Film crews shoot chases from a moving car. They need a roof-mounted camera crane arm with a gyro-stabilized three-axis head, which swings round the car, dips near the road and rises above traffic while the operators sit inside. The picture must stay level and free of road shake. The crane works in rain, on made roads. Anyone in the cabin or beside the car must be able to stop it.

The car has a roof cage, 1,685 mm above the road. Each side has three pairs of M8 inserts, 130 apart, at stations 650 and 640 apart, on lines 1,118 apart across the car. Each sloping front pillar has four more. A 36 V battery pack rides in the boot. The head must also hang from other cranes by a standard cine flat base with a 70 mm boss. Cameras have 3/8-16 screws.

The maker is a small film-equipment workshop. It can't repay steel moulds or dies, and two fitters do all the assembly.

| Need | Target or limit |
|---|---|
| Volume | 4 a year |
| Camera package | 25 kg |
| Reach, slew axis to head's pan axis | at least 4 m |
| Lens height, arm out to the side | 0.4 to 3.9 m |
| Slew | endless, 60°/s, reached within 2 s |
| Arm tilt speed | 30°/s |
| Head | pan endless, roll ±60°, tilt 60° up and 120° down, 150°/s |
| Braking or cornering with camera on | 0.5 g |
| Behind the slew axis | at most 3 m |
| Height above road, arm level | at most 3.6 m |
| Mass with roof mounting, no camera | at most 620 kg |
| Supply | 200 A steady, 300 A for 2 s |
| Parts and bought units | at most €90,000 |

# The design

**What hangs on the end**

Everything starts at the tip. I budget 25 kg of camera, 47 kg of head and 15 kg of nose and vibration mount: 87 kg. I set the reach at 4,470 mm, so the tip pulls with 87 x 9.81 x 4.47 = 3.8 kN m. No motor should hold that all day, so the boom is counterweighted.

The tail limit of 3 m decides where the weights go. At 2,100 mm behind the pivot, twelve steel discs of 16.8 kg and a trim disc of 4.2 kg float the boom with a 20 kg camera. At half that distance they would weigh twice as much, and the mass limit would be gone. Each further trim disc balances 4.2 x 2,100 / 4,470 = 2 kg of camera. If someone lifts a 25 kg camera off without unloading the tail, the tilt drive sees 25 x 9.81 x 4.47 = 1.1 kN m, which it must be able to hold.

**A boom that doesn't nod**

A plain 165.1 mm aluminium tube with a 4.76 mm wall is strong enough for the steady tip load. At the hub weld the tip load gives 3.68 kN m / 93,500 mm³ = 39 MPa, where welded 6061 keeps about 110. But it would sag 48 mm under the tip, even with that wall all the way, and bounce on every bump. A fatter tube costs weight and catches wind. I put a truss of small tubes on top instead, its chord up to 670 mm above the boom's axis, and stay wires on 452 mm outriggers against sideways sway. The truss stays 390 mm under the height limit.

The boom comes in three lengths, joined by turned sleeves with rings of twelve M8 screws. The root tube runs unbroken through the hub, so bending passes from nose to tail in the tube and not through the hub's walls. The front ends in a 30° gooseneck, which puts the nose pivot 350 mm below the boom's axis.

**Slew and tilt from one set of parts**

A motor in the middle of the turret would be simple, but the middle must carry a slip ring for endless slewing. So the motor stands to one side. Its 17-tooth pinion runs round the 119-tooth outside of a bought slewing ring, 280:1 with the 40:1 reducer. A 9.5 N m servo gives 9.5 x 280 x 0.9 = 2,394 N m. I estimate the inertia at 3,200 kg m², so 60°/s takes about 1.4 s. At 3,000 rpm the slew tops out at 64°/s. At the 3,500 N m peak the teeth push with 3,500 / 0.238 = 14.7 kN, or 15.6 kN on the shaft; the reducer's bearings take 20.

For tilt, a linear actuator is the obvious rival. A 170-tooth sector wins because it takes the same servo, reducer and pinion, which helps the cost target and the spares box. It gives 400:1 and up to 45°/s. The servo drive holds it to 1,800 N m rated and 3,000 peak. At the motor's full 140 A, slew, tilt and head together would pass the supply's 300 A. Switches slow the boom at 37° and stop it at 45.5°; buffers meet it at 46°.

The boom hangs on two steel trunnions in sealed 3210 bearings, between 19 mm cheeks of 7075. The right bearing is fixed and the left one floats 0.5 mm each way. Plungers lock both axes for travel.

**Keeping the head plumb**

A levelling motor at the nose needs power and control, and every kilogram there costs two at the tail. Rods need neither: a post on the left cheek and the tall nose plate are equal cranks of 250 mm. At 0.5 g the tip swings with 87 x 9.81 x 0.5 x 0.8 = 341 N m, or 1.4 kN in the rod. One steel tube of 25.4 x 2.5 over the whole 4.48 m would buckle at 1.2 kN. Two rockers on the boom cut it into three. The longest, 1,630 mm, holds 9.3 kN. That leaves room for the steepest boom angles, where the force doubles.

Below the nose, six wire rope isolators in a hexagon take out the road's buzz in every direction. One bolt through the middle, clear of the ropes' normal travel, catches the head if they fail.

**The head**

The order is pan, roll, tilt. A swept arm passes behind the camera to the roll drive, and a U-shaped yoke reaches forward to the tilt bearings. The tilt axis lies 100 mm ahead of the pan axis, to help balance the arm and roll motor. Sliding uprights and a slotted camera plate let the crew balance a camera in height and fore and aft, so the motors have little more than its inertia to move. There is no sideways adjustment, so each 10 mm that a 25 kg camera sits off centre costs the roll motor 25 x 9.81 x 0.01 = 2.5 N m of its 39.

All three axes share one frameless motor, board and cap, with 50:1 hollow strain wave reducers. Each axis is rated at 39 N m and 98 peak. I estimate 5.4 kg m² about the pan axis, so 150°/s takes about 0.4 s at rated torque. The reducer's bearing also carries the load. About 45 kg hangs 0.5 m ahead of the roll bearing: 220 N m. The size 25 takes 258, too little for a bumpy road, so pan and roll get the size 32 with 580. Tilt has a bearing on each side of the camera and keeps the size 25.

**Four a year**

Nothing here repays a die. Frames are sawn tube, welded; plates are laser-cut; housings are milled from block. Seats that must line up, such as the hub's and the yoke's, are bored after welding. The turret cover's two shells are 3.5 mm vacuum-formed ABS, which needs only simple forms; its two small hoods are printed. A laid-up laminate would be tougher, but it eats hours that two fitters don't have.

**Power and cables**

Current enters at a rear panel with a 200 A fuse, passes the turret's slip ring and a contactor, and reaches two bought servo drives. At their limits slew takes 140 A, tilt about 83 and the head 42: 265 A. Steady, it is 95 + 50 + 24 = 169 A. The turret's 24 V converter adds up to 4 A to both. The cabin's stop button and one at each end of the panel run in series, on two channels, to a safety relay. The relay drops the contactor, both drives' torque and the brakes' supply.

The main cable loops at the pivot, lies strapped along the boom and loops round the isolators. A small slip ring passes the pan axis. Beyond it the power and control leads run through the arm and the hollow roll and tilt drives; one thin lead to the camera's connector box hangs outside in a loop.

**Building and serving it**

The platform is welded, then its bolt sleeves are faced level. The turret is built on the bench, hoisted on and bolted from below. The boom root goes between the cheeks, the trunnions are pushed in from outside, and front, tail, the first two rods, truss and wires follow. The head is built apart, pinned to the gooseneck and joined to the last rod. Weights, tail stay and covers go on last. Eight hand latches and four M8 screws hold the cover.

**Check**

- Camera of 25 kg: met; two or three more trim discs balance it.
- Reach: met, 4.47 m.
- Lens height to the side: met, about 0.3 to 4.35 m. Over the bonnet and tail the car is in the way, and at the side the road is, past about 10° down. So the controller must limit tilt by slew angle.
- Slew: endless, 64°/s available; 1.4 s is an estimate, to be tested.
- Arm tilt speed: met, up to 45°/s.
- Head ranges: met; pan is endless, roll reaches ±60° before its stop at 62°, and tilt 60° up and 120° down. 150°/s needs 1,250 rpm at the motor; to be tested at 36 V.
- 0.5 g: the rods hold by the sums above. The boom's 39 MPa grows by at most half, to 59 of the weld's 110. That leaves out the boom's own weight, the discs' pull on the tail side and fatigue at the hub weld, which must be worked out before release. The head's sway on its ropes is to be tested.
- Level picture, free of road shake: not shown yet. The natural frequency of the head on its ropes has to be worked out, and the lean and shake left in the picture measured on the road.
- Behind the axis: met, 2.7 m to the fin.
- Height: met, 3.21 m.
- Mass: to be weighed. My budget is 450 kg of crane and 45 of platform; the pieces add up to about 555 kg, over budget but inside the limit.
- Supply: met, about 173 A steady and 269 A peak.
- Roof inserts: met on the roof, with feet 650 and 640 mm apart, holes 130 apart and lines 2 x 559 = 1,118 apart. Where the four sit on each pillar must be asked of the buyer before the front feet are cut.
- Camera screws: met, 10 mm slots for the 9.5 mm of a 3/8-16.
- Flat base: missed so far. The 70 mm boss is there, but it has no keyway or thread for a centre nut, so another crane can't hold it safely. The neck must get both; whether the boss's 8 mm wall has room for them is to be worked out, and the fit is to be tested on other cranes.
- Stops: to be tested. A single button on the panel, 380 mm off its middle, would lie 609 + 380 = 989 mm in from the outside of the far rail. So there is one at each end, 609 - 380 = 229 mm in from its own side and 1.79 m above the road. The cabin's button is of the same kind, in a small box on a 5 m lead that plugs into a socket on the panel. Only the socket is in the model yet; the rest must be added. No crane leaves without it: unplugged, both channels are open and the crane is dead.
- Rain: to be tested. The slewing ring and the boom's tilt bearings are sealed and the pan housing drains, but damp can still reach the boards in the head. So all boards get an acrylic coating of at most 0.1 mm, with their sockets masked. The ring magnets turn 1.4 mm from the drive boards, whose sensors are 1.1 mm high, so 1.4 - 1.1 - 0.1 = 0.2 mm is left for all tolerances and the shaft's end play. Whether they fit in it must be added up before any board is coated.
- Volume: four a year needs no dies. Whether two fitters can assemble that many isn't known until their hours are added up.
- Cost: not costed. I must price every part and bought unit against the €90,000 first. Shared drives, formed covers and the lack of dies serve it.

Two weak spots remain. The sector sits on two round dowels whose holes are reamed in separate jigs, so some pairs may fit tightly. One of the two must become a diamond pin, as under the cheeks. On the drive boards the debugger and CAN sockets take the same plug; neither carries more than 3.3 V. One of them still has to change to a socket that refuses the other's plug.

I have yet to put the flat base's keyway and thread into the model that follows. I won't release the crane without them.

design.py (build123d, millimetres) builds the pieces and their assembly, and ends with product, the parts list, where each made piece names the folder of its shop programs. Its other words: bodies: what moves as one, the first standing still; joins: how the copies of a body hold; joints: a tree, each at 0 in the pose drawn; loops: pins that close a linkage; couples: gears, screws, belts and cables; cables: drawn only; order: each copy with the way it comes from, and how far; show: about six seconds of the product at work; stands: false if it is held, hung or bolted down; mounted: what a wall, door or bench holds; part_of: the larger machine; yearly: how many are made in a year; spec: the ratings, loads, sizes and flows of such a product; drives: what moves each axis; tools: tool points with their payload; unit: two parts of one bought reducer or screw. Part 1 of 6:

FILE: design.py
"""Roof-mounted, gyro-stabilized camera crane with a three-axis head."""
import math
from bisect import bisect
from collections import defaultdict
from contextlib import contextmanager
from functools import cache
from itertools import accumulate
from types import SimpleNamespace

from build123d import *


X, Y, Z = Vector(1, 0, 0), Vector(0, 1, 0), Vector(0, 0, 1)
BELOW, ABOVE = (Align.CENTER, Align.CENTER, Align.MAX), (Align.CENTER, Align.CENTER, Align.MIN)
SIDES = (1, -1)


def sin(a):
    return math.sin(math.radians(a))


def cos(a):
    return math.cos(math.radians(a))


def tan(a):
    return math.tan(math.radians(a))


def at(x, y, z, way=Z, across=None):
    """A place whose own Z points along way."""
    way = Vector(way).normalized()
    across = Vector(across or (Y if abs(way.X) > 0.9 else X))
    return Plane((x, y, z), across - way * across.dot(way), way).location


def circle_of(radius, count, z=0, start=0, way=Z):
    return [at(radius * cos(a), radius * sin(a), z, way) for a in (start + 360 * k / count for k in range(count))]


def radial(radius, count, z=0, start=0):
    return [at(radius * cos(a), radius * sin(a), z, (cos(a), sin(a), 0), Z) for a in (start + 360 * k / count for k in range(count))]


def grid(xs, ys, z=0, way=Z):
    return [at(x, y, z, way) for x in xs for y in ys]


def both(v):
    return v, -v


def lifted(spots, by):
    return [s * Pos(0, 0, by) for s in spots]


def flipped(spots, by=0):
    """The same holes, seen from the far side of a wall so thick."""
    return [s * Pos(0, 0, -by) * Rot(180, 0, 0) for s in spots]


def within(frame, spots):
    return [frame * s for s in spots]


# ---- stock plate and metric threads
T2, T3, T5, T6, T8, T10, T13, T19, T32 = 1.9, 3.42, 4.76, 6.35, 7.94, 9.53, 12.7, 19.05, 31.75
WALL = 3.175  # of rails, boom and yoke tubes
PITCH = {3: 0.5, 4: 0.7, 5: 0.8, 6: 1, 8: 1.25, 10: 1.5, 12: 1.75, 16: 2}
CORE = {3: 2.5, 4: 3.3, 5: 4.2, 6: 5, 8: 6.8, 10: 8.5, 12: 10.2, 16: 14}
CLEAR = {3: 3.4, 4: 4.5, 5: 5.5, 6: 6.6, 8: 9, 10: 11, 12: 13.5, 16: 17.5}
SINK = {3: 6.5, 4: 8, 5: 10, 6: 11, 8: 15, 10: 18}
HEAD_D = {3: 5.5, 4: 7, 5: 8.5, 6: 10, 8: 13, 10: 16, 12: 18, 16: 24}  # ISO 4762
BUTTON_D = {3: 5.7, 4: 7.6, 5: 9.5, 6: 10.5, 8: 14, 10: 17.5}  # ISO 7380
KEY_AF = {3: 2.5, 4: 3, 5: 4, 6: 5, 8: 6, 10: 8, 12: 10, 16: 14}
LEAD = 0.5  # lead-in on seats and spigots
DOWEL, DOWEL_L = 8, 30
DIAMOND_D, DIAMOND_L, DIAMOND_LAND, DIAMOND_RELIEF = 7.96, 16, 2, 30  # a diamond pin's head: across its lands, length, width of a land, slope of the flats
DIAMOND_SHANK, DIAMOND_SHANK_L, DIAMOND_FIT = 6, 12, 0.015  # its shank is p6 in an H7 hole, and is pressed in until the head seats
NUT = {4: (7, 3.2, 4.8), 6: (10, 5.2, 7), 8: (13, 6.8, 9.2), 10: (16, 8.4, 11.4), 12: (18, 10.8, 14.4), 16: (24, 14.8, 19.6)}  # lock nuts: across flats, hexagon, height
WASHER = {8: (8.4, 16, 1.6), 10: (10.5, 20, 2)}  # ISO 7089
FINE, PANEL_NUT_H = {8: 1, 12: 1, 16: 1.5, 20: 1, 22: 1.5, 24: 2, 27: 1.5}, 4  # of panel parts
PIN_PLAY = 0.2  # of a bolt that serves as a pin

# ---- skeleton
CAR_ANGLE = 11  # the car's axis, from the boom's
ROAD_Z = -849.4  # the head's underside is at 0
PIVOT_Z = ROAD_Z + 2520
REACH, DROP = 4470, 350  # from the tilt axis to the nose pivot
LENS_Z, PAN_ANGLE = ROAD_Z + 1050, 24  # height of the roll axis; the head's turn from the boom
TILT_Y = -100  # the head's tilt axis, ahead of its pan axis
TILT_RANGE, ROLL_RANGE, HEAD_TILT_RANGE = 45, 60, (-120, 60)
CRANK = 250  # of the levelling parallelograms
CAR, BOOM, NOSE = Rot(0, 0, CAR_ANGLE), Pos(0, 0, PIVOT_Z), Pos(0, -REACH, PIVOT_Z - DROP)
HEAD = Pos(0, -REACH, LENS_Z) * Rot(0, 0, PAN_ANGLE)

# ---- roof platform, in the car's frame
DECK_Z, DECK_W, DECK_Y = ROAD_Z + 1815, 1090, (-430, 560)
BEAM_W, BEAM_H, RAIL = 50.8, 44.45, 38.1
CRUSH_D, CRUSH_HOLE, CRUSH_PROUD = 23.812, 24, 1  # the sleeves stand above the deck and are faced after welding, as the seat of the base ring
PLUG_GRIP = 0.08  # the tube plugs have ribs a millimetre oversize, drawn as squeezed into the tube
BEAM_Z = DECK_Z - T3 - BEAM_H / 2
RAIL_Z = BEAM_Z - (BEAM_H + RAIL) / 2
RAIL_X, RAIL_Y, CROSS_Y = 590, (-620, 1270), (-380, 480, 1240)
FRONT_RAIL_D, FRONT_RAIL_L, FRONT_RAIL_Y = 41.275, 1256, -650
BEAM_SPAN, BEAM_AT, FRONT_BEAM_Y = DECK_W - 2 * BEAM_W, 200, -400  # beams under the deck
BEARER_H = 76.2  # of the four that carry the turret
BEARER_Z = DECK_Z - T3 - BEARER_H / 2
BASE_BOLT = 83  # from the middle, along each beam
FOOT_BEND_R, FOOT_Y = 12, (-170, 480, 1120)
FRONT_FOOT = dict(angle=20, width=(-40, 350), top=[(350, 62), (40, 62), (20, 74), (-40, 74)], leg=[(-40, 295), (0, 295), (350, 95)], bolts=[(-14, 268), (90, 212), (195, 152), (300, 92)])
REAR_FOOT = dict(angle=-90, width=(-100, 100), top=[(60, 62), (-60, 62)], leg=[(-100, 60), (100, 60)], bolts=[(-65, 38), (65, 38)])
FRONT_FOOT_DROP, REAR_FOOT_DROP = 45, 45  # from the rail's middle to the bend
INLET_H, INLET_Z = 54, -25  # inlet panel
POWER_X, SIGNAL_X, VIDEO_X, CABIN_STOP_X, STOP_X = both(35), -110, -160, 310, both(380)  # a stop button for each side of the car
FUSE_SIZE, FUSE_AT = (100, 36, 34), at(150, INLET_Z, T3)  # outside, next to the live socket
FUSE_ENTRIES, FUSE_GROMMET, DECK_GROMMET = within(FUSE_AT, grid(both(22), [0])), 18, 50
DECK_CLIP_X, RING_ACCESS, RING_ACCESS_D = (-45, 0, 45), 45, 22  # clips under the rear bearer; the inner ring's screws pass over the hole as the turret slews
POWER_D, SIGNAL_D, LEMO_D, STOP_D, SOCKET_L = 27, 20, 12, 22, 22
BASE_BOLTS = [at(x, y, 0, -Z) for a in both(BASE_BOLT) for b in both(BEAM_AT) for x, y in ((a, b), (b, a))]

# ---- slewing ring, gears and the two large drives
MODULE, PINION_N, RING_N, SECTOR_N, BACKLASH, ROOT_R = 4, 17, 119, 170, 0.16, 2.2
SLEW_CENTRES, TILT_CENTRES = MODULE * (PINION_N + RING_N) / 2, MODULE * (PINION_N + SECTOR_N) / 2
REDUCER_RATIO, SERVO_RATED, GEAR_EFFICIENCY, TILT_RATED = 40, 9.5, 0.9, 1800
RING_H, RING_STEP, RACE_D, RING_BORE, RING_BOLTS, RING_PILOT, RING_SINK = 36, 6, 400, 340, 24, 2, (17, 22)
OUTER_R, INNER_R = 217, 184
BASE_OD, BASE_ID, BASE_T = 464, 404, 18
RING_Z = DECK_Z + CRUSH_PROUD + BASE_T
TABLE_Z = RING_Z + RING_STEP + RING_H - RING_PILOT
TABLE_R, TABLE_LOBE, TABLE_ARM = 222, 98, 34
OUTER_BOLTS, INNER_BOLTS = circle_of(OUTER_R, RING_BOLTS), circle_of(INNER_R, RING_BOLTS, start=180 / RING_BOLTS, way=-Z)
LOCK_THREAD, LOCK_PIN = 24, 16  # index plungers that lock slew and tilt for travel, rigging and service
SLEW_LOCK = circle_of(OUTER_R, RING_BOLTS, T19)[1]  # its pin drops into a counterbore of the fixed ring; with it out, a key reaches each screw in turn
FLANGE, FLANGE_R, PILOT, SERVO_SQUARE, SERVO_R, SERVO_PILOT = 142, 82.5, 130, 115, 65, 110
PILOT_SEAT = PILOT + 0.1  # routed, so it has more play than a bored seat
REDUCER_L, SERVO_L, SHAFT_D, PINION_W, PINION_GAP = 175, 275, 32, 38, 2
SPLINES, SPLINE_D, SPLINE_W = 8, 38, 6  # ISO 14, centred on the shaft's 32
REDUCER_BOLTS, SERVO_BOLTS = circle_of(FLANGE_R, 4, start=45), circle_of(SERVO_R, 4)
REDUCER_FLANGE, SERVO_FLANGE, SERVO_BODY, SERVO_SHAFT, BRAKE_Z, END_WASHER_T = 16, 12, 106, 24, (200, 245), 6
SERVO_PLUGS = [Rot(0, 0, a) * at(70, 0, BRAKE_Z[0] - 30, -Z) for a in both(45)]  # power and brake; encoder
HUB_SCREW = at(19, 8, REDUCER_L - 15, Y)  # draws the reducer's slit hub onto the motor shaft
PINION_Z = -T19 - PINION_GAP - PINION_W
TORQUE_ARM, TORQUE_MOUNT = 100, (20, 15)  # the slip ring's shaft floats: an arm on a rubber mount only keeps it from turning
SLIP_D, SLIP_SHAFT, SLIP_H, SLIP_BORE, SLIP_FOOT_Z = 110, 70, 110, 42, TABLE_Z + T19 - DECK_Z - TORQUE_MOUNT[1] - T3
SLIP_BOLTS, SLIP_FOOT = circle_of(66, 4, start=45), circle_of(27, 4, start=45, way=-Z)

# ---- levelling linkage
CRANK_X, BALL_W, ROD_SPACER, END_PLAY = 101, 16, 5.5, 0.4  # inner face of the cranks and nose plates
ROCKER_BUSH, NOSE_BUSH = (12, 14, 6, 20, 1), (20, 23, 21.5, 30, 1.5)  # bore, seat, length, flange and its thickness
LUG_X, SHOULDER_L = CRANK_X - ROCKER_BUSH[4] - END_PLAY, 16
ROD_X = CRANK_X + T13 + ROD_SPACER + BALL_W / 2
ROCKER_Y = (-1500, -3130)
BALL_D = 22.2
ROD_D, ROD_WALL, ROD_NECK, INSERT_COLLAR, INSERT_L = 25.4, 2.5, 33, 6, 28
ROD_PINS = [Vector(0, 0, CRANK), *(Vector(0, y, CRANK) for y in ROCKER_Y), Vector(0, -REACH, CRANK - DROP)]
HOOP_D, HOOP_R, HOOP_Z, EYE_W, EYE_TOP = 19.05, 150, 272, 31.75, 28

# ---- cheeks, drawn about the tilt axis
CHEEK_X = ROD_X + BALL_W / 2 + ROD_SPACER
CHEEK_W, CHEEK_R, CHEEK_WAIST, CHEEK_FOOT = 310, 90, -300, TABLE_Z + T19 - PIVOT_Z
CHEEK_BOLT_Y, CHEEK_DOWEL_Y, CHEEK_SINK = both(50) + both(130), both(80), 12.5
CHEEK_BOLTS, CHEEK_DOWELS = (grid(both(CHEEK_X + T19 / 2), ys, way=-Z) for ys in (CHEEK_BOLT_Y, CHEEK_DOWEL_Y))
REAR_DOWELS, FRONT_DOWELS = CHEEK_DOWELS[::2], CHEEK_DOWELS[1::2]  # a round dowel locates each cheek, and a diamond pin squares it, with its lands facing across the cheek
WEB_Z, WEB_H = CHEEK_FOOT + 8, 215
WEB_BOLT_Z = (30, WEB_H / 2, WEB_H - 30)
WEB_BOLTS = grid(both(CHEEK_X + T19 / 2), WEB_BOLT_Z, T6)
STOP_BAR, STOP_Y, STOP_Z, BUFFER_D, BUFFER_H = 31.75, 138, -356, 40, 50
CARTRIDGE_D, CARTRIDGE_FLANGE, CARTRIDGE_T = 108, 150, 16
CARTRIDGE_BOLTS = circle_of(64, 6)
READER_BOLTS, ENCODER_D, ENCODER_BORE = grid(both(14), [57.9]), 81.5, 40
CHEEK_WINDOW, CHEEK_CABLE, WEB_CABLE = (130, 110, 30, (0, -225)), at(0, CHEEK_FOOT + 45, T19), at(0, 165, T6)
CHEEK_GROMMET, WEB_GROMMET = 36, 52  # the holes for them
ENCODER_X, ENCODER_HUB = CHEEK_X + T19 + CARTRIDGE_T + 1, 56
ENCODER_SCREWS = radial(ENCODER_HUB / 2, 4, 14)[:2]
LIMIT_R, LIMIT_L, SECTOR_GAP = 110, 60, 1.5
LIMIT_ANGLES = both(8.5) + both(17)  # the outer switches lose sight of the sector at 37 degrees and slow the boom, the inner ones stop it at 45.5, and the buffers meet it at 46
LIMIT_SPOTS = [at(LIMIT_R * sin(a), -LIMIT_R * cos(a), T19) for a in LIMIT_ANGLES]
TILT_LOCK_R, TILT_LOCK_ANGLE = 285, 22
TILT_LOCK = at(-TILT_LOCK_R * sin(TILT_LOCK_ANGLE), -TILT_LOCK_R * cos(TILT_LOCK_ANGLE), T19)
BEARING_D, BEARING_OD, BEARING_W, BEARING_IN = 50, 90, 30.2, 20  # 3210, and how far it reaches in from the cheek's outer face
SHAFT_CLIP, BORE_CLIP, CLIP_PLAY = (47, 5.1, 2), (93.5, -7.6, 3), 0.15  # DIN 471 and DIN 472: groove, width outward and thickness
BEARING_FLOAT, SHIM_BORE = 0.5, 82  # the left outer ring floats so far each way; shims fix the right one
TRUNNION_SEAT = CHEEK_X + T19 - BEARING_IN
DRIVE_SIZE, DRIVE_AT = (200, 110, 42), at(0, 70, T6)
BOXES = {"Contactor": ((96, 70, 78), at(-75, CHEEK_FOOT + 85, T19)), "Converter": ((110, 62, 30), at(75, CHEEK_FOOT + 85, T19)), "Branch box": ((100, 50, 36), at(-95, CHEEK_FOOT + 155, T19)),
         "Safety relay": ((100, 60, 34), at(-85, CHEEK_FOOT + 60, T19)), "Braking resistor": ((210, 48, 26), at(0, CHEEK_FOOT + 135, T19))}
RIGHT_BOXES, LEFT_BOXES = ("Contactor", "Converter", "Branch box"), ("Safety relay", "Braking resistor")
BOARD_SIZE, BOARD_T, BOARD_SPACER = (110, 70), 1.6, 6
BOARD_BOLTS = grid(both(BOARD_SIZE[0] / 2 - 4.5), both(BOARD_SIZE[1] / 2 - 4.5))
TURRET_BOARD = at(0, -375, 0, -Z)
CASE_SIZE, CASE_WALL, CASE_POST, CASE_DROP, GASKET_T, GLAND_D = (178, 116, 32), 4, 14, 13, 1.6, 16  # seals the turret's board against the cheek
CASE_AT = TURRET_BOARD * Pos(0, CASE_DROP, 0)
CASE_BOLTS = grid(*(both((v - CASE_POST) / 2) for v in CASE_SIZE[:2]))
GLANDS = [at(24 * (k - 2.5), CASE_SIZE[1] / 2, CASE_SIZE[2] / 2, Y) for k in range(6)]  # they point down
GLAND_LEADS = [[(-60, -29), (0, -29)], [(-21, 28)], [(-8, 27)], [(21, 28)], [(39, 28)], [(60, -10), (40, -10)]]  # from each gland over the board to its socket
GLAND_SOCKET_TOP = (5.2, 5.2, 10.1, 5.2, 5.2, 5.2)  # Micro-Fit for the supply and JST GH for the rest; the leads' plugs are left out

# ---- turret cover, about the tilt axis: height, half width, half depth, fullness; then the shield's half width and the scoop beside it
SKIN = [(-730, 425, 395, 2.5), (-575, 425, 395, 2.5), (-545, 421, 386, 2.5), (-515, 399, 350, 2.5), (-480, 384, 308, 2.5), (-395, 372, 246, 2.5),
        (-330, 359, 212, 2.6), (-270, 357, 205, 2.6), (-205, 385, 202, 2.5), (-130, 418, 199, 2.2), (-40, 452, 196, 2), (0, 466, 195, 2)]
SHIELD = [(-730, 50, 0), (-540, 50, 0), (-480, 65, 0.11), (-380, 150, 0.17), (-250, 240, 0.16), (-120, 285, 0), (0, 285, 0)]
COVER_T, COVER_Z, COVER_GAP, COVER_DRAFT, COVER_PAST = 3.5, (-694, -40), 1, 0.06, 14
FORM_Z = (-716, -20)
SLOT_W, SLOT_Z, THROAT_W, THROAT_Z = 380, -125, 300, -345
PODS = [(635, 190, -508, -272, 48), (528, 160, -790, -440, 40), (462, 130, -380, -172, 40)]  # tip, width, bottom, top, radius
POD_ROOT, POD_DRAFT, POD_BLEND, SCOOP_EDGE = 230, 4, 8, 60
HOOD_X, HOOD_Z, HOOD_NOTCH = (195, 410), -55, 24
LATCH_Z, LATCH_X, LATCH_SIZE, LATCH_RIVETS, RIVET_Y = (-600, -395), 312, (82, 36, 6), both(34), both(10)
LEVER_SIZE, LEVER_PIN, LEVER_WINDOW, LEVER_OPEN = (50, 26, 4), at(-20, 0, 8.5, -Y), (-10, 22, 12), 90
RIVET_HOLE, RIVET_GRIP = 4.1, 10.2
MOUNT_X, MOUNT_D, MOUNT_H = 330, 40, 30  # rubber mounts of the shells

# ---- boom, about the tilt axis
BOOM_D, ROOT_WALL = 165.1, 4.7625
HUB, HUB_L, HUB_T, HUB_WINDOW = 203.2, 300, 12.7, BOOM_D + 0.3  # the root tube runs through it in one length
HUB_VENT, HUB_VENT_AT = 11, at(-78, 78, T10)  # in a lower corner of each end, it vents and drains the space round the tube
HUB_SIDE, SIDE_T = 101, HUB_T - 0.6  # its sides, as faced after welding
TRUNNION_FLANGE, TRUNNION_T, TRUNNION_PILOT, TRUNNION_L, HORN_DEPTH, HORN_PIN = 100, 18, 60, 125, 75, 108
HUB_AT, HORN_BOLT = at(0, HUB_L / 2, 0, -Y), at(ENCODER_BORE / 2, 0, HORN_PIN, X)
TRUNNION_BOLTS, SECTOR_BOLTS, SECTOR_DOWELS = circle_of(40.5, 8, start=22.5), circle_of(72, 8, start=22.5), circle_of(72, 2)
SECTOR_FACE = at(HUB_SIDE, 0, HUB_L / 2, X)
SECTOR_HALF, SECTOR_HUB, SECTOR_BORE, SECTOR_WINDOW, SECTOR_SPOKE, LOCK_BOSS = 52, 88, 114, (128, 312), 18, 42  # two dowels alone locate it
SECTOR_REACH = CHEEK_X + T19 - HUB_SIDE - T32 - SECTOR_GAP  # of switches and lock, from the cheek's outer face
JOINT_Y, SLEEVE_L, SLEEVE_BORE = (330, -2050), 180, 139.7
SLEEVE_D, SLEEVE_ROOT_D = (BOOM_D - 2 * wall - 0.2 for wall in (WALL, ROOT_WALL))  # turned to the measured bore of each length of tube
SLEEVE_SCREW, SLEEVE_SCREWS = 50, 12  # from the joint, and how many in a ring
NECK_ANGLE, NOSE_FACE, PIVOT_BAR, FACE_R, FACE_SKIRT = 30, 36, 38.1, 92, 8
FLOOR_Z = -DROP + PIVOT_BAR / 2 + T6  # where the gooseneck is cut level
NECK_FOOT_Y = -REACH + 17  # where its axis meets that cut
KNEE_Y = NECK_FOOT_Y - FLOOR_Z / tan(NECK_ANGLE)
NECK_L = (KNEE_Y + REACH + NOSE_FACE) / cos(NECK_ANGLE)
NECK = at(0, KNEE_Y, 0, (0, -cos(NECK_ANGLE), -sin(NECK_ANGLE)), Z)
COLLAR_OD, COLLAR_BORE, COLLAR_GAP, COLLAR_EAR, CLAMP_Z = 183, BOOM_D + 0.2, 7, 18, -100
CLAMP_SCREW = at(COLLAR_GAP / 2 + COLLAR_EAR, CLAMP_Z, T19 / 2, X)
BAY, TRUSS_Z, LOW_Z, POST_FOOT, POST_PIN, POST_HEAD = 965, 670, 375, 95, 118, 20
POST_W, POST_D, POST_WALL, MAST_W, MAST_RISE, TONGUE_TOP = 31.75, 25.4, 3, 44.45, 14, 135
CHORD_D, CHORD_WALL, BRACE_D, BRACE_WALL, BRACE_FOOT, BRACE_DOWN = 28.575, 4.7625, 22.225, 2, 175, 45
MAST_HEAD = 76  # solid, between the pulls of top chord and tail stay
FORK, FORK_PIN, FORK_TIP, FORK_ROOT, FORK_SLOT = 31.75, 52, 18, 26, T8 + 0.3
FORK_BOLT = at(FORK / 2, 0, FORK_PIN, X)
TIE_PIN, STAY_PIN, FIN_TOE = Vector(0, -3790, 120), Vector(0, 44, 660), 90
ANCHOR_Y, ANCHOR_X, ANCHOR_LUG, SPREADER_LUG = (-3510, 1050), 108, 120, 145
BLOCK_X, BLOCK, BLOCK_HOLES = 452, (48, 63.5, 25.4), (12, 20)
HORN_D, SPREADER_D, WIRE_D, WIRE_EYE = 31.75, 22.225, 5, 6
WIRE_X = [BLOCK_X + d for d in both(BLOCK_HOLES[0])]
WIRES = {"Outer stay": (Vector(WIRE_X[0], -BLOCK_HOLES[1]), Vector(WIRE_X[0], BLOCK_HOLES[1] - 2 * BAY)),
         "Nose stay": (Vector(WIRE_X[0], -BLOCK_HOLES[1] - 2 * BAY), Vector(ANCHOR_X, ANCHOR_Y[0])),
         "Inner stay": (Vector(WIRE_X[1], -BLOCK_HOLES[1]), Vector(ANCHOR_X, -2 * BAY)),
         "Rear stay": (Vector(WIRE_X[0], BLOCK_HOLES[1]), Vector(ANCHOR_X, ANCHOR_Y[1]))}
STRAP_Y, RED_STRAP_Y, NECK_STRAPS, STRAP_W, STRAP_T = (-614, -1200, -2261, -2600, -3330, -3720), -215, (150, 330), 24, 1.5
CABLE_D, CABLE_ANGLE = 15, -40  # the boom cable lies on the tube, below its right side
TAIL_END, BAR_Y, BAR_D, TAIL_SLEEVE, TAIL_SLEEVE_D, TAIL_LUG_X = 2050, 2100, 38.1, 190, 47.625, 50
WEIGHT_D, WEIGHTS_IN, WEIGHTS_OUT, TRIMS, STRAP_L = 380, 4, 2, 1, 240  # they float the boom with a camera of 20 kg; a thin trim weight is worth 2 kg of camera
STAY_X = TAIL_SLEEVE / 2 + WEIGHTS_IN * T19 + T8 / 2
STACK_X = STAY_X + T8 / 2 + WEIGHTS_OUT * T19
TRIM_X = STACK_X + TRIMS * T5
BAR_PROUD, WEIGHT_SLEEVE, WEIGHT_STUD, WEDGE_WASHER = 35, 80, (130, 32), (17, 25.4, 3.4)  # the sleeve slides over the bar's end, so one nut clamps the stack for any camera up to 30 kg
STAY_HEAD, STAY_HEAD_H, STAY_TOP_X = 240, 38.1, 75
STAY_L = (Vector(0, BAR_Y, 0) - STAY_PIN).length
STAY = at(*STAY_PIN, Vector(0, BAR_Y, 0) - STAY_PIN)
FIN = [(1500, 94), (2140, 94), (2180, -120), (2600, -120), (2660, 340), (1970, 340), (1500, 135)]
FIN_BOLT_Y, FIN_BOLT_Z, FIN_RIB = (1550, 1700, 1850, 2000), 115, (1510, 2040, 132)
GYRO_SIZE, GYRO_AT = (70, 60, 40), at(0, 90, HUB / 2)
CLIP_AT, CLIP_D, CLIP_BAND, CLIP_SCREW, CLIP_LEG = at(55, -70, -HUB / 2, -Z), 20, 2.3, 17, 1.8  # holds the boom cables near the tilt axis

# ---- nose and isolator, about the nose pivot
NOSE_L, NOSE_KNEE, NOSE_FOOT, NOSE_TOP_R, NOSE_PIN_D = 204, -90, -185, 22, NOSE_BUSH[0]
NOSE_POCKETS = [[(0, -52), (-72, -140), (72, -140)], [(0, 205), (-40, 46), (40, 46)], [(50, 18), (24, -36), (80, -106)]]
NOSE_BOLT_Y, PIVOT_BAR_L = (-80, 0, 80), 2 * (CRANK_X - NOSE_BUSH[4] - END_PLAY)
ISOLATORS, ISOLATOR_R, LOOPS, LOOP_PITCH, LOOP_R, ROPE_D, ISOLATOR_BAR, ISOLATOR_L, ISOLATOR_BOLT = 6, 127, 7, 14, 28, 8, 16, 116, 52
LOOP_LEAN, NOSE_BOLTS = 6, grid(NOSE_BOLT_Y, [NOSE_FOOT + T19 / 2], T13)
ISOLATOR_H = 2 * LOOP_R + ISOLATOR_BAR
PLATE_FLAT, PLATE_CORNER = 140, 151
CATCH_HOLE, CATCH_GAP, NOSE_WINDOWS = 56, 12, circle_of(54, 6)  # one catch in the middle holds the head if the ropes fail
UPPER_Z = NOSE_FOOT - T13
LOWER_Z = UPPER_Z - ISOLATOR_H
RING_SCREWS, BASE_SCREWS = circle_of(85, 6), circle_of(85, 6, start=30)
ISOLATOR_SPOTS = [Rot(0, 0, 360 * (k + 0.5) / ISOLATORS) * Pos(ISOLATOR_R, 0, 0) for k in range(ISOLATORS)]
ISOLATOR_BOLTS = [s * Pos(0, y, 0) for s in ISOLATOR_SPOTS for y in both(ISOLATOR_BOLT)]
CATCH_L, CATCH_D, CATCH_WASHER = ISOLATOR_H + 2 * T13 + CATCH_GAP, 19.05, (13, 76, 6)
MOUNT_AF, MOUNT_BORE, MOUNT_OD, MOUNT_T, MOUNT_FLOOR, MOUNT_WELL, MOUNT_SCREWS = 192, 150, 205, 30, 16, 132, 12
SPIGOT_SCREWS, LOCK_SCREW = radial(MOUNT_AF / 2, MOUNT_SCREWS, T19 / 2, 180 / MOUNT_SCREWS), at(0, -MOUNT_OD / 2, MOUNT_FLOOR / 2 + 2, -Y)
MOUNT_Z = LOWER_Z - T13 - T19 - MOUNT_T
BOSS_D, NECK_D, NECK_BODY, NECK_BORE, NECK_RIB, NECK_FLANGE, NECK_SPACER = 70, 154, 100, 54, 20, 14, 14  # cine flat base with a 70 boss
NECK_BOLTS, NECK_FEET = circle_of(58, 6), circle_of(62, 4, start=45, way=-Z)

# ---- head drive, about the reducer's seat, with the output up
SMALL = SimpleNamespace(od=115, flange=9, body=90, depth=27.5, out=21, out_d=76, bore=29, shaft=35, face=-33.5, face_d=42, recess=118, stator=-42, end=-66,  # size 25, on the tilt axis
                        screw=4, thread=6, bolts=circle_of(51, 12), out_bolts=circle_of(28.5, 12), in_bolts=circle_of(17.75, 6, way=-Z))
LARGE = SimpleNamespace(od=147, flange=11, body=115, depth=32.5, out=25, out_d=97, bore=36, shaft=44, face=-39.5, face_d=54, recess=148, stator=-50, end=-72,  # size 32, whose bearing carries the overhang on pan and roll
                        screw=5, thread=9, bolts=circle_of(66, 12), out_bolts=circle_of(36, 12), in_bolts=circle_of(22.5, 6, way=-Z))
WAVE_RATIO, WAVE_RATED, WAVE_PEAK, OUT_PILOT = 50, 39, 98, 2.5  # the motor gives 1.4 N m x 50 x 0.7, and twice that at its peak
STATOR_D, STATOR_BORE, STACK, WINDING, ROTOR_BORE = 85, 63, 13, 5.5, 51
SEAT_T, CAN_D, CAN_FLANGE, CAP_H, CAP_T, CAP_BORE, CAP_NOTCH = 12, 120, (143, 14), 14, 3, 102, 10
CAP_BOLTS, DRIVE_BOARD_BOLTS = circle_of(55.5, 4, start=45, way=-Z), circle_of(46, 4, start=60, way=-Z)
CAP_CABLE = at(0, -CAN_D / 2, -CAP_NOTCH / 2, -Y)  # from the can's end; the lead lies in a notch of the cap's rim, so its plugs pass no hole
HUB_WEB, MAGNET, MAGNET_GAP = 4, (46, 54, 4), 1.4  # from the board, whose sensor is 1.1 high
DRIVE_BOARD_D, DRIVE_BOARD_BORE, HALL_HOLE, HALL_HOLE_D, HALL_MOUTH = 100, 29, (-27, -26), 9, (-28, -18.3)
PHASE_R, PHASE_ANGLES, PHASE_HOLE = 37, (0, -58, -116), 1.75  # where the winding's three leads come through the board
LINER_D, LINER_END, LINER_BORE, LINER_SPIGOT, LINER_GROMMET = 26, 22, 18, 9, 26.4
ANGLE_MAGNET, ANGLE_MAGNET_Z = (LINER_END, 28, 4), -0.5  # turns with the joint itself, beside a second sensor of the board
CAPSULE_D, CAPSULE_SHAFT, CAPSULE_HEAD, CAPSULE_END, CAPSULE_TAIL = 30, 16, 21, 42, 8
PIN_HOLE = 5.5  # for the plungers that lock the head's axes while it is balanced or carried

# ---- head, about the point where pan and roll axes meet
ARM_TOP, ARM_UNDER, ARM_W, ARM_FRONT, ARM_BEND_Y = 601, 491, 120, -95, 150
ARM_FOOT_Z, ARM_FOOT_Y, ARM_BACK_R, ARM_BELLY_R, ARM_CORNER, ARM_SEAM = 147, (403, 533), 490, 420, 10, -60
ARM_INSIDE, HATCH_D, HATCH_HOLE, HATCH_BOLTS = ARM_W - 2 * T3, 104, 84, circle_of(47, 4, start=45, way=-Z)
HATCH_CABLE_X = 32
HATCH_GROMMET, PAN_LOCK, PAN_LOCK_REACH = 8.5, (-45, 72), 115
PAN_SEAT = ARM_TOP - OUT_PILOT + LARGE.out
PAN_SIZE, PAN_R, PAN_WALL, PAN_SIDE, PAN_RECESS, PAN_FLOOR = (254, 164), 45, 8, 12, 11.5, 6
PAN_INSIDE, PAN_DRAINS = (PAN_SIZE[0] - 2 * PAN_WALL, PAN_SIZE[1] - 2 * PAN_SIDE), grid(both(92), [50], way=-Z)
PAN_BOTTOM = PAN_SEAT - PAN_RECESS
PAN_TOP, LID_SPIGOT, LID_CHANNEL = PAN_BOTTOM + 115, 3, (200, 30, 5)
PAN_H = PAN_TOP - T13 + LID_SPIGOT - PAN_BOTTOM
NECK_H = PIVOT_Z - DROP + MOUNT_Z - NECK_SPACER - LENS_Z - PAN_TOP
LID_BOLTS = grid(both(30) + both(80), both((PAN_SIZE[1] - PAN_SIDE) / 2))
PANEL_SIZE, SOCKET_X, SOCKET_Z, PLUG_AT = (112, 124, 20), both(19), -30, at(-64, PAN_SIZE[1] / 2, 72, Y)
PANEL_BOLTS, PANEL_AT, VIDEO_AT = grid(both(47), (-29, 40)), at(0, -PAN_SIZE[1] / 2, (PAN_TOP - PAN_BOTTOM) / 2, -Y), (-95, -28)
SADDLE_SCREWS = within(PANEL_AT, grid(both(64), both(40)))
PAN_CONVERTER = ((76, 38, 24), at(98, 0, PAN_FLOOR, Z, Y))
ROLL_SEAT, ROLL_Y, ROLL_W, ROLL_CORNER, ROLL_ROOM, ROLL_NECK, ROLL_CEILING = 405, (368, 522), 156, 38, CAN_FLANGE[0] + 2, (92, 408), 81
ROLL_BOLTS, ROLL_CABLES = grid(both(22), (440, 505)), {ROLL_SEAT - LARGE.end + CAP_NOTCH / 2: 14, 504: 20}  # where they come down, and their holes
ROLL_DRIVE, ROLL_LID, ROLL_LID_BOLTS = at(0, ROLL_SEAT, 0, -Y, -X), at(0, ROLL_Y[1], 0, Y), grid(both(71.5), both(36.5))
NECK_POCKET, NECK_POCKET_DEPTH, NECK_POCKET_Y = (26, 42), 9, (431, 465, 499)
ROLL_FLANGE_D, ROLL_FLANGE_T, ROLL_SPIGOT, ROLL_TRACK_R, ROLL_STOP_ANGLE = 144, 14, 32, 60, 66  # a screw in the housing stops the flange at 62 degrees either way
ROLL_STOP, ROLL_LOCK = radial((ROLL_W - ROLL_CORNER) * cos(45), 4, LARGE.out + 3.5, 45)[:2]
YOKE_BOLTS = circle_of(25, 6)
YOKE_H, YOKE_T, YOKE_IN, YOKE_BACK, EYE_TAIL, YOKE_HUB, YOKE_HUB_BORE = 95.25, 44.45, 225, 345, 75, 76, 67
YOKE_X, YOKE_Y = YOKE_IN + YOKE_T / 2, YOKE_BACK - YOKE_T / 2
YOKE_HUB_Y = ROLL_SEAT - LARGE.out - ROLL_FLANGE_T
YOKE_CABLE_Y, AXLE_FLANGE, YOKE_HUB_L = 30, 12.5, YOKE_HUB_Y - YOKE_BACK + YOKE_T + 5
YOKE_GROMMET, BASE_GROMMET, IDLER_FLOAT = 18, 14, 0.5  # the reducer alone locates the cradle sideways
UPRIGHT_X, UPRIGHT_T, UPRIGHT_W, UPRIGHT_Z, UPRIGHT_WALL, UPRIGHT_SLOT = 185, 25, 100, (-195, 205), 7, (-55, 165)
SLIDE_T, SLIDE_H, SLIDE_LIP, SLIDE_BOLT = 12, 104, 12, 44
SLIDE_PLAY, SLIDE_STOPS = 0.1, grid(both(32), [180], UPRIGHT_T)  # two screw heads keep a loosened upright from dropping through its slide
SLIDE_CLAMPS = [at(-UPRIGHT_W / 2 - SLIDE_PLAY - SLIDE_LIP, z, SLIDE_T + 10, -X, -Z) for z in both(27)]
OUTPUT_X = UPRIGHT_X + UPRIGHT_T + SLIDE_T - OUT_PILOT
TILT_STOP_R, TILT_STOP_AT, TILT_STOP_D, TILT_LOCK_AT = 32, 15, 8, (56, 25)  # a hardened dowel of the idler axle runs in a groove of its eye
TILT_STOP_FIT = 0.01  # ISO 8734 m6, tight in its reamed hole
MOTOR_EYE_R, IDLER_D, IDLER_OD, IDLER_W, IDLER_X = 70, 25, 37, 7, 250  # 6805
IDLER_CAP, IDLER_CAP_H, IDLER_CROWN, IDLER_BOLTS = 72, 26, (45, 4), circle_of(28, 4, start=45)
BASE_H, BASE_WALL, BASE_END, BASE_CABLE_X = 60, 8, 20, 157
GROMMETS = {"Cheek grommet": (CHEEK_GROMMET, T19), "Web grommet": (WEB_GROMMET, T6), "Yoke grommet": (YOKE_GROMMET, WALL), "Hub grommet": (YOKE_GROMMET, T6),
            "Base grommet": (BASE_GROMMET, BASE_WALL), "Deck grommet": (DECK_GROMMET, T3), "Fuse grommet": (FUSE_GROMMET, T3), "Liner grommet": (LINER_GROMMET, CAP_T)}
BASE_BOLT_AT, CAMERA_PLATE, CAMERA_SCREW_Y = grid(both(32), (15, 45)), (90, 380, 14), (-115, 120)
CAMERA_PLATE_BOLTS, BASE_COVER_BOLTS = grid(both(15), both(32)), grid((-150, 0, 150), both((UPRIGHT_W - BASE_WALL) / 2), way=-Z)
CRADLE_BOARD = at(88, 0, BASE_H - BASE_WALL, -Z)
BOX_SIZE, BOX_BOLT, LEMO_Z = (93, 135, 52), 26, (65, 87, 109)
BOX_WALL, KNOB_Z = 8, 35
BOX_LID_BOLTS = grid(both((BOX_SIZE[0] - BOX_WALL) / 2), (14, 121), BOX_SIZE[2])
BOX_FEET = [at(x, BOX_WALL, UPRIGHT_T / 2, Y) for x in both(BOX_BOLT)]
BOX_PLUGS = [at(-BOX_SIZE[0] / 2, z, BOX_SIZE[2] / 2, -X) for z in LEMO_Z] + [at(BOX_SIZE[0] / 2, z, BOX_SIZE[2] / 2, X) for z in (KNOB_Z, LEMO_Z[0], LEMO_Z[2])]
KNOB_AT = at(-BOX_SIZE[0] / 2, KNOB_Z, BOX_SIZE[2] / 2 + 6, -X)
YOKE_PLATE, YOKE_PLATE_Y, PANEL_PLATE, PANEL_PLATE_Z, PLATE_T = (230, 44), 200, (76, 14), 2, 0.91
OPTIC_Z, MATTE_SIZE, MATTE_Y, GATE_SIZE, GATE_Y = 32, (446, 276), -405, (246, 158), -300  # the camera, from the tilt axis

CAMERA_Y, GATE_L, CAMERA_SCREW, LENS_ROD_X, LENS_ROD_Z = (-150, 110), 36, 9.525, both(52), -100  # 19 mm studio rods
SIDE_ROD_X, SIDE_ROD_Y, SIDE_ROD_Z, BRACKET_Y, BRIDGE_Y = -150, -130, (-35, 85), (-236, -180), -135
CAMERA_FLOOR, CAMERA_PITCH = UPRIGHT_Z[0] + BASE_H + CAMERA_PLATE[2], 25.4 / 16


# ================================================================ features
def outline(points, radius=0, plane=Plane.XY):
    with BuildSketch(plane) as sketch:
        Polygon(*points, align=None)
        if radius:
            fillet(sketch.vertices(), radius)
    return sketch.sketch


def rounded(width, height, radius, centre=(0, 0), plane=Plane.XY):
    with BuildSketch(plane) as sketch:
        with Locations(centre):
            RectangleRounded(width, height, radius)
    return sketch.sketch


def polygon(flats, sides, turn=0, plane=Plane.XY):
    with BuildSketch(plane) as sketch:
        RegularPolygon(flats / 2, sides, major_radius=False, rotation=turn)
    return sketch.sketch


def belt(*circles, plane=Plane.XY):
    """The outline that a belt takes, anticlockwise round circles (x, y, radius)."""
    runs = []
    for (x, y, r), (u, v, s) in zip(circles, circles[1:] + circles[:1]):
        a = math.degrees(math.atan2(v - y, u - x) - math.acos((r - s) / math.hypot(u - x, v - y)))
        runs.append((Vector(x + r * cos(a), y + r * sin(a)), Vector(u + s * cos(a), v + s * sin(a))))
    with BuildSketch(plane) as sketch:
        with BuildLine():
            for (start, end), (onward, _) in zip(runs, runs[1:] + runs[:1]):
                Line(start, end)
                if (onward - end).length > 1e-6:
                    TangentArc(end, onward, tangent=end - start)
        make_face()
    return sketch.sketch


def turned(*points, axis=Axis.Z, mode=Mode.ADD):
    """Revolves corners (diameter, height) about Z; a third number chamfers that corner."""
    corners, profile = [Vector(p[0] / 2, p[1]) for p in points], []
    for k, (p, c) in enumerate(zip(points, corners)):
        profile += [c + (corners[(k + d) % len(points)] - c).normalized() * p[2] for d in (-1, 1)] if len(p) > 2 else [c]
    revolve(outline(profile, plane=Plane.XZ), axis, mode=mode)


def ring(outer, inner, height, z=0, edge=0):
    turned(*[(d, h, *[edge] * bool(edge and d)) for d, h in ((inner, z), (outer, z), (outer, z + height), (inner, z + height))])


def boss(spots, d, height):
    with Locations(*spots):
        Cylinder(d / 2, height, align=ABOVE)


def block(x, y, z, mode=Mode.ADD):
    with Locations((min(x), min(y), min(z))):
        Box(*(abs(b - a) for a, b in (x, y, z)), align=Align.MIN, mode=mode)


def drill(spots, d, depth):
    with Locations(*spots):
        Cylinder(d / 2, depth, align=BELOW, mode=Mode.SUBTRACT)


def tap_blind(spots, size, depth):
    drill(spots, size, depth)
    drill(spots, CORE[size], depth + 3 * PITCH[size])


def counterbore(spots, size, wall):
    drill(spots, CLEAR[size], wall)
    drill(spots, SINK[size], size + 0.5)


def seat(spot, d, depth):
    """A bore with its lead-in."""
    drill([spot], d, depth)
    with Locations(spot):
        Cone(d / 2, d / 2 + LEAD, LEAD, align=BELOW, mode=Mode.SUBTRACT)


def tube(d, wall):
    return {"type": "tube", "d": d, "wall": wall}


def box_tube(w, h, wall=WALL):
    return {"type": "box", "w": w, "h": h, "wall": wall, "r": 2}


def bar(w, h=None):
    return {"type": "rect", "w": w, "h": h} if h else {"type": "round", "d": w}


def sawn(section, length, first=0, last=0):
    """A length of stock along Z, each end mitred across X by so many degrees."""
    w, h, wall = section.get("w", section.get("d")), section.get("h"), section.get("wall")
    with BuildSketch(Plane.XY.offset(-w)) as sketch:
        if not h:
            Circle(w / 2)
        elif "r" in section:
            RectangleRounded(w, h, section["r"])
        else:
            Rectangle(w, h)
        if wall and h:
            Rectangle(w - 2 * wall, h - 2 * wall, mode=Mode.SUBTRACT)
        elif wall:
            Circle(w / 2 - wall, mode=Mode.SUBTRACT)
    extrude(sketch.sketch, length + 2 * w)
    split(bisect_by=Plane((0, 0, 0), z_dir=(-sin(first), 0, cos(first))))
    split(bisect_by=Plane((0, 0, length), z_dir=(sin(last), 0, -cos(last))))


def gear(teeth, first=0, last=None):
    """Involute teeth of 20 degrees, tooth 0 on the X axis; with last, a sector of them."""
    pitch = MODULE * teeth / 2
    base, root, tip = pitch * cos(20), pitch - 1.25 * MODULE, pitch + MODULE
    involute = lambda r: math.tan(math.acos(min(base / r, 1))) - math.acos(min(base / r, 1))
    half = lambda r: math.degrees((math.pi * MODULE / 2 - BACKLASH) / (2 * pitch) + involute(pitch) - involute(r))
    radii = [max(base, root) + (tip - max(base, root)) * (k / 4) ** 1.5 for k in range(5)]
    point = lambda r, a: (r * cos(a), r * sin(a))
    edges, step = [], 360 / teeth
    for a in (k * step for k in range(first, teeth if last is None else last + 1)):
        for side in SIDES:
            edges.append(Edge.make_spline([Vector(point(r, a + side * half(r))) for r in radii]))
            flank, foot = a + side * half(root), math.degrees(0.75 * ROOT_R / root) * (base > root)
            edges.append(Edge.make_line(point(root, flank + side * foot), point(root, a + side * step / 2)))
            if foot:
                edges.append(Edge.make_three_point_arc(point(root, flank + side * foot), point(root + 0.3 * ROOT_R, flank + side * 0.28 * foot), point(root + ROOT_R, flank)))
                edges.append(Edge.make_line(point(root + ROOT_R, flank), point(base, flank)))
        edges.append(Edge.make_three_point_arc(point(tip, a - half(tip)), point(tip, a), point(tip, a + half(tip))))
    if last is not None:
        edges += [Edge.make_line((0, 0), point(root, a * step)) for a in (first - 0.5, last + 0.5)]
    face = Face(Wire(edges))
    return face if face.normal_at().Z > 0 else -face


def span(start, end):
    """A member in the boom's middle plane, between upright faces: its place, length and mitres."""
    way = Vector(0, *end) - Vector(0, *start)
    slope = math.degrees(math.asin(way.Z / way.length))
    return at(0, *start, way, Z), way.length, slope, slope


# ================================================================ sawn stock: section, length, mitres
POST_Y, POST_TOP = [-BAY * k for k in range(4)], (TRUSS_Z, TRUSS_Z, TRUSS_Z, LOW_Z)
CHORDS = [span((POST_Y[k] - POST_D / 2, POST_TOP[k]), (POST_Y[k + 1] + POST_D / 2, POST_TOP[k + 1])) for k in range(3)]
BRACES = [span((POST_Y[k] - POST_D / 2, BRACE_FOOT), (POST_Y[k + 1] + POST_D / 2, POST_TOP[k + 1] - BRACE_DOWN)) for k in range(3)]
TIE = span((POST_Y[3] - POST_D / 2, LOW_Z), (TIE_PIN.Y, TIE_PIN.Z))
LEG_FROM, LEG_TO = Vector(STAY_TOP_X, 0, STAY_HEAD + STAY_HEAD_H / 2), Vector(STAY_X, 0, STAY_L - STRAP_L - FORK_PIN)
LEG_SPLAY = (LEG_TO - LEG_FROM).get_angle(Z)
HORN_X, BLOCK_IN = HUB_SIDE + TRUNNION_L - HORN_DEPTH, BLOCK_X - BLOCK[0] / 2
BOOM_TUBE, RAIL_TUBE, BEAM_TUBE, POST_TUBE = tube(BOOM_D, WALL), box_tube(RAIL, RAIL), box_tube(BEARER_H, BEAM_W, T6), box_tube(POST_W, POST_D, POST_WALL)
CHORD_TUBE, BRACE_TUBE, YOKE_TUBE = tube(CHORD_D, CHORD_WALL), tube(BRACE_D, BRACE_WALL), box_tube(YOKE_T, YOKE_H)
ROD_TUBE, ROD_L = tube(ROD_D, ROD_WALL), [(b - a).length - 2 * (ROD_NECK + INSERT_COLLAR) for a, b in zip(ROD_PINS, ROD_PINS[1:])]

STOCK = {
    "Side rail": (RAIL_TUBE, RAIL_Y[1] - RAIL_Y[0]),
    "Cross rail": (RAIL_TUBE, 2 * RAIL_X - RAIL),
    "Front rail": (tube(FRONT_RAIL_D, WALL), FRONT_RAIL_L),
    "Deck side": (box_tube(BEAM_H, BEAM_W, T5), DECK_Y[1] - DECK_Y[0] + BEAM_H, 45, -45),
    "Front beam": (box_tube(BEAM_H, BEAM_W), BEAM_SPAN),
    "Long beam": (BEAM_TUBE, BEAM_SPAN),
    "Short beam": (BEAM_TUBE, 2 * BEAM_AT - BEAM_W),
    "Crush sleeve": (tube(CRUSH_D, 6.35), BEARER_H + T3 + CRUSH_PROUD),
    "Stop bar": (bar(STOP_BAR, STOP_BAR), 2 * CHEEK_X),
    "Hub": (box_tube(HUB, HUB, HUB_T), HUB_L),
    "Root tube": (tube(BOOM_D, ROOT_WALL), JOINT_Y[0] - JOINT_Y[1]),
    "Front tube": (BOOM_TUBE, JOINT_Y[1] - KNEE_Y, 0, NECK_ANGLE / 2),
    "Gooseneck": (BOOM_TUBE, NECK_L, -NECK_ANGLE / 2, -NECK_ANGLE),
    "Tail tube": (BOOM_TUBE, TAIL_END - JOINT_Y[0]),
    "Pivot bar": (bar(PIVOT_BAR, PIVOT_BAR), PIVOT_BAR_L),
    "Tail sleeve": (tube(TAIL_SLEEVE_D, 4.6), TAIL_SLEEVE),
    "Weight bar": (bar(BAR_D), STACK_X + TRIM_X + BAR_PROUD),
    "Weight sleeve": (tube(TAIL_SLEEVE_D, 4.6), WEIGHT_SLEEVE),
    "Mast": (box_tube(MAST_W, POST_D, POST_WALL), TRUSS_Z + POST_HEAD - MAST_HEAD - POST_FOOT - MAST_RISE),
    "Mast head": (bar(MAST_W, POST_D), MAST_HEAD),
    "Tall post": (POST_TUBE, TRUSS_Z + POST_HEAD - POST_FOOT),
    "Short post": (POST_TUBE, LOW_Z + POST_HEAD - POST_FOOT),
    "Top chord": (CHORD_TUBE, *CHORDS[0][1:]),
    "Sloping chord": (CHORD_TUBE, *CHORDS[2][1:]),
    "Long diagonal": (BRACE_TUBE, *BRACES[0][1:]),
    "Short diagonal": (BRACE_TUBE, *BRACES[2][1:]),
    "Front tie": (CHORD_TUBE, TIE[1] - FORK_PIN, TIE[2], 0),
    "Stay link": (CHORD_TUBE, STAY_HEAD - STAY_HEAD_H / 2 - FORK_PIN),
    "Stay head": (bar(FORK, STAY_HEAD_H), 2 * STAY_TOP_X + 40),
    "Stay leg": (CHORD_TUBE, (LEG_TO - LEG_FROM).length, LEG_SPLAY, LEG_SPLAY),
    "Horn": (bar(HORN_D), BLOCK_IN - HORN_X),
    "Spreader": (bar(SPREADER_D), BLOCK_IN - SPREADER_LUG),
    "Wire block": (bar(BLOCK[1], BLOCK[2]), BLOCK[0]),
    "Rear level rod": (ROD_TUBE, ROD_L[0]),
    "Middle level rod": (ROD_TUBE, ROD_L[1]),
    "Front level rod": (ROD_TUBE, ROD_L[2]),
    "Catch sleeve": (tube(CATCH_D, 3), CATCH_L),
    "Yoke back": (YOKE_TUBE, 2 * YOKE_X, -45, 45),
    "Yoke arm": (YOKE_TUBE, YOKE_Y - TILT_Y - EYE_TAIL, -45, 0),
}


def make_member(name):
    """A piece that is only sawn."""
    with BuildPart() as member:
        sawn(*STOCK[name])
    return member.part


# ================================================================ standard parts
def key_socket(flats, top, depth):
    extrude(polygon(flats, 6, plane=Plane.XY.offset(top)), -depth, mode=Mode.SUBTRACT)


def make_cap_screw(size, length):
    with BuildPart() as screw:
        turned((0, -length), (size, -length, 0.075 * size), (size, 0), (HEAD_D[size], 0), (HEAD_D[size], size, 0.09 * size), (0, size))
        key_socket(KEY_AF[size], size, 0.55 * size)
    return screw.part


def make_button_screw(size, length):
    head, high = BUTTON_D[size], 0.55 * size
    with BuildPart() as screw:
        with BuildSketch(Plane.XZ):
            with BuildLine():
                Polyline((0.2 * head, high), (0, high), (0, -length), (0.425 * size, -length), (size / 2, 0.075 * size - length), (size / 2, 0), (head / 2, 0), (head / 2, 0.15 * high))
                ThreePointArc((head / 2, 0.15 * high), (0.38 * head, 0.68 * high), (0.2 * head, high))
            make_face()
        revolve(axis=Axis.Z)
        key_socket(0.6 * size, high, 0.6 * high)
    return screw.part


def make_lock_nut(size):
    flats, hexagon, height = NUT[size]
    with BuildPart() as nut:
        extrude(polygon(flats, 6), hexagon)
        turned((0, hexagon), (0.94 * flats, hexagon), (0.94 * flats, height, 0.07 * flats), (0, height))
        Hole(size / 2)
    return nut.part


def make_thin_nut(size, flats, height):
    with BuildPart() as nut:
        extrude(polygon(flats, 6), height)
        Hole(size / 2)
    return nut.part


def make_panel_nut(size):
    return make_thin_nut(size, round(1.15 * size + 2), PANEL_NUT_H)


def make_ring(inner, outer, height):
    """Washers, spacer sleeves and ring magnets."""
    with BuildPart() as piece:
        ring(outer, inner, height)
    return piece.part


def make_pin(d, length, z=0):
    """Dowels, studs and set screws."""
    with BuildPart() as pin:
        ring(d, 0, length, z, edge=0.1 * d)
    return pin.part


def make_diamond_pin():
    """On the face that its head seats on. The head bears only on two lands, which lie on the X axis."""
    shank, lead = DIAMOND_SHANK + DIAMOND_FIT, 0.1 * DOWEL
    long = math.sqrt(DIAMOND_D**2 - DIAMOND_LAND**2) / 2 + DIAMOND_LAND / 2 / tan(DIAMOND_RELIEF)
    short = long * tan(DIAMOND_RELIEF)
    with BuildPart() as pin:
        turned((0, 0), (DIAMOND_D, 0), (DIAMOND_D, DIAMOND_L, lead), (0, DIAMOND_L))
        extrude(outline([(long, 0), (0, short), (-long, 0), (0, -short)]), DIAMOND_L, mode=Mode.INTERSECT)
        turned((0, -DIAMOND_SHANK_L), (shank, -DIAMOND_SHANK_L, LEAD), (shank, 0), (0, 0))
    return pin.part


def make_bush(bore, outside, length, flange, thickness):
    with BuildPart() as bush:
        turned((bore + 0.06, thickness - length), (outside, thickness - length, 0.3), (outside, 0), (flange, 0), (flange, thickness), (bore + 0.06, thickness, 0.3))
    return bush.part


def make_shoulder_screw():  # ISO 7379, on the face that its shoulder seats on
    with BuildPart() as screw:
        turned((0, -16), (10, -16, 0.75), (10, 0), (11.98, 0), (11.98, SHOULDER_L), (18, SHOULDER_L), (18, SHOULDER_L + 9, 0.8), (0, SHOULDER_L + 9))
        key_socket(6, SHOULDER_L + 9, 5)
    return screw.part


def make_socket(d, plug=0):
    """A round, keyed panel socket, with its plug where one is in."""
    with BuildPart() as socket:
        turned((0, -SOCKET_L), (d, -SOCKET_L, 0.6), (d, 0), (1.25 * d, 0), (1.25 * d, 3, 0.6), (0, 3))
        if plug:
            turned((0, 3), (1.1 * d, 3), (1.1 * d, 0.55 * plug), (d, 0.6 * plug), (d, 0.8 * plug), (0.75 * d, plug), (0, plug))
        else:
            ring(d, 0.8 * d, 9, 3)
            block((0.35 * d, 0.42 * d), both(0.06 * d), (3, 12))
    return socket.part


def make_tube_plug(section):
    w, wall = section.get("w", section.get("d")), section["wall"]
    with BuildPart() as plug:
        if "d" in section:
            turned((0, -14), (w - 2 * wall + PLUG_GRIP, -14, 1), (w - 2 * wall + PLUG_GRIP, 0), (w, 0), (w, 4, 1.5), (0, 4))
        else:
            extrude(rounded(w, w, section["r"]), 4)
            chamfer(plug.edges().group_by(Axis.Z)[-1], 1.5)
            block(both((w + PLUG_GRIP) / 2 - wall), both((w + PLUG_GRIP) / 2 - wall), (-14, 0))
    return plug.part


def unit_bolts(size):
    """Where an electrical unit is screwed down."""
    return grid(both(size[0] / 2 - 6), both(size[1] / 2 - 12) if size[1] > 80 else [0])


def make_unit(size, fins=0):
    length, width, height = size
    with BuildPart() as unit:
        extrude(rounded(length, width, 4), 3)
        extrude(rounded(length - 26, width, 4), height)
        for k in range(fins):
            y = width * ((k + 0.5) / fins - 0.5)
            block(both(length / 2), (y - width / fins / 4, y + width / fins / 4), (0.8 * height, height), Mode.SUBTRACT)
        drill(lifted(unit_bolts(size), 3), CLEAR[4], 3)
    return unit.part


def make_stop_button():
    with BuildPart() as button:
        turned((0, -13), (STOP_D, -13), (STOP_D, 0), (29.5, 0), (29.5, 11, 1.2), (18, 11), (18, 20), (40, 20, 1.5), (40, 39, 7), (0, 39))
    return button.part


def make_stop_contacts():
    with BuildPart() as contacts:
        extrude(rounded(29.5, 29.5, 2, plane=Plane.XY.offset(-13)), -6)
        block(both(10), both(19), (-47, -19))
    return contacts.part


def make_gland():
    with BuildPart() as gland:
        turned((0, -12), (GLAND_D, -12, 0.6), (GLAND_D, 0), (18, 0), (18, 22, 3), (0, 22))
        extrude(polygon(19, 6), 4)
        Hole(5)
    return gland.part


def make_plunger(size, thread, reach, nose=0):
    """An index plunger on the face that it seats on, with its pin drawn back and parked; a long one has a plain nose."""
    knob = 2 * size if size < 20 else 1.4 * size
    with BuildPart() as plunger:
        tip = [(nose, -reach, LEAD), (nose, -thread)] if nose else [(size, -reach, LEAD)]
        turned((0, -reach), *tip, *[(size, -thread, LEAD)] * bool(nose), (size, 0), (size, 10), (0.6 * knob, 10), (0.6 * knob, 10 + 0.4 * knob), (knob, 10 + 0.5 * knob), (knob, 10 + knob, 2), (0, 10 + knob))
        extrude(polygon(size + 3, 6), 6)
    return plunger.part


# ================================================================ roof platform
def bent_foot(angle, width, top, leg, bolts):
    """A plate for the rail, and a leg that is bent off it."""
    bend = Axis((0, 0, T6 + FOOT_BEND_R if angle > 0 else -FOOT_BEND_R), -X if angle > 0 else X)
    hinge = Pos(bend.position) * Rot(-angle, 0, 0) * Pos(-bend.position)
    with BuildPart() as foot:
        extrude(outline([(width[0], 0), (width[1], 0), *top]), T6)
        revolve(foot.faces().sort_by(Axis.Y)[0], bend, abs(angle))
        extrude(outline([(width[1], 0), (width[0], 0), *[(u, -v) for u, v in leg]], plane=Plane(hinge)), T6)
        drill(within(hinge, [at(u, -v, T6) for u, v in bolts]), CLEAR[8], T6)
    return foot.part


def foot_bolts(angle, bolts, **_):
    centre = Vector(0, 0, T6 + FOOT_BEND_R if angle > 0 else -FOOT_BEND_R)
    return within(Pos(centre) * Rot(-angle, 0, 0) * Pos(-centre), [at(u, -v, T6) if angle > 0 else at(u, -v, 0, -Z) for u, v in bolts])


def make_right_front_foot():
    with BuildPart() as foot:
        add(bent_foot(**FRONT_FOOT))
        drill([at(0, FRONT_FOOT_DROP, T6)], FRONT_RAIL_D + 0.3, T6)
    return foot.part


def make_left_front_foot():
    with BuildPart() as foot:
        add(mirror(make_right_front_foot(), Plane.YZ, mode=Mode.PRIVATE))
    return foot.part


def make_rear_foot():
    return bent_foot(**REAR_FOOT)


def make_beam(name, clips=()):
    with BuildPart() as beam:
        sawn(*STOCK[name])
        drill([at(BEARER_H / 2, 0, STOCK[name][1] / 2 + z, X) for z in both(BASE_BOLT)], CRUSH_HOLE, BEARER_H)
        if clips:
            drill([at(-BEARER_H / 2, 0, STOCK[name][1] / 2 + x + CLIP_SCREW, -X) for x in clips], 5, T6)
    return beam.part


def make_deck():
    with BuildPart() as deck:
        extrude(rounded(DECK_W - 12, DECK_Y[1] - DECK_Y[0], 6, (0, sum(DECK_Y) / 2)), T3)
        drill(BASE_BOLTS, CRUSH_HOLE, T3)
        drill([at(TORQUE_ARM, 0, T3)], CLEAR[6], T3)
        drill(circle_of(INNER_R, 1, T3, RING_ACCESS), RING_ACCESS_D, T3)
        Hole(DECK_GROMMET / 2)
    return deck.part


def make_inlet_panel():
    with BuildPart() as panel:
        block(both(BEAM_SPAN / 2), (-INLET_H, 0), (0, T3))
        for xs, d in ((POWER_X, POWER_D), ([SIGNAL_X], SIGNAL_D), ([VIDEO_X, CABIN_STOP_X], LEMO_D), (STOP_X, STOP_D)):
            drill(grid(xs, [INLET_Z], T3), d + 0.3, T3)
        drill(within(FUSE_AT, unit_bolts(FUSE_SIZE)), CLEAR[4], T3)
        drill(FUSE_ENTRIES, FUSE_GROMMET, T3)
    return panel.part
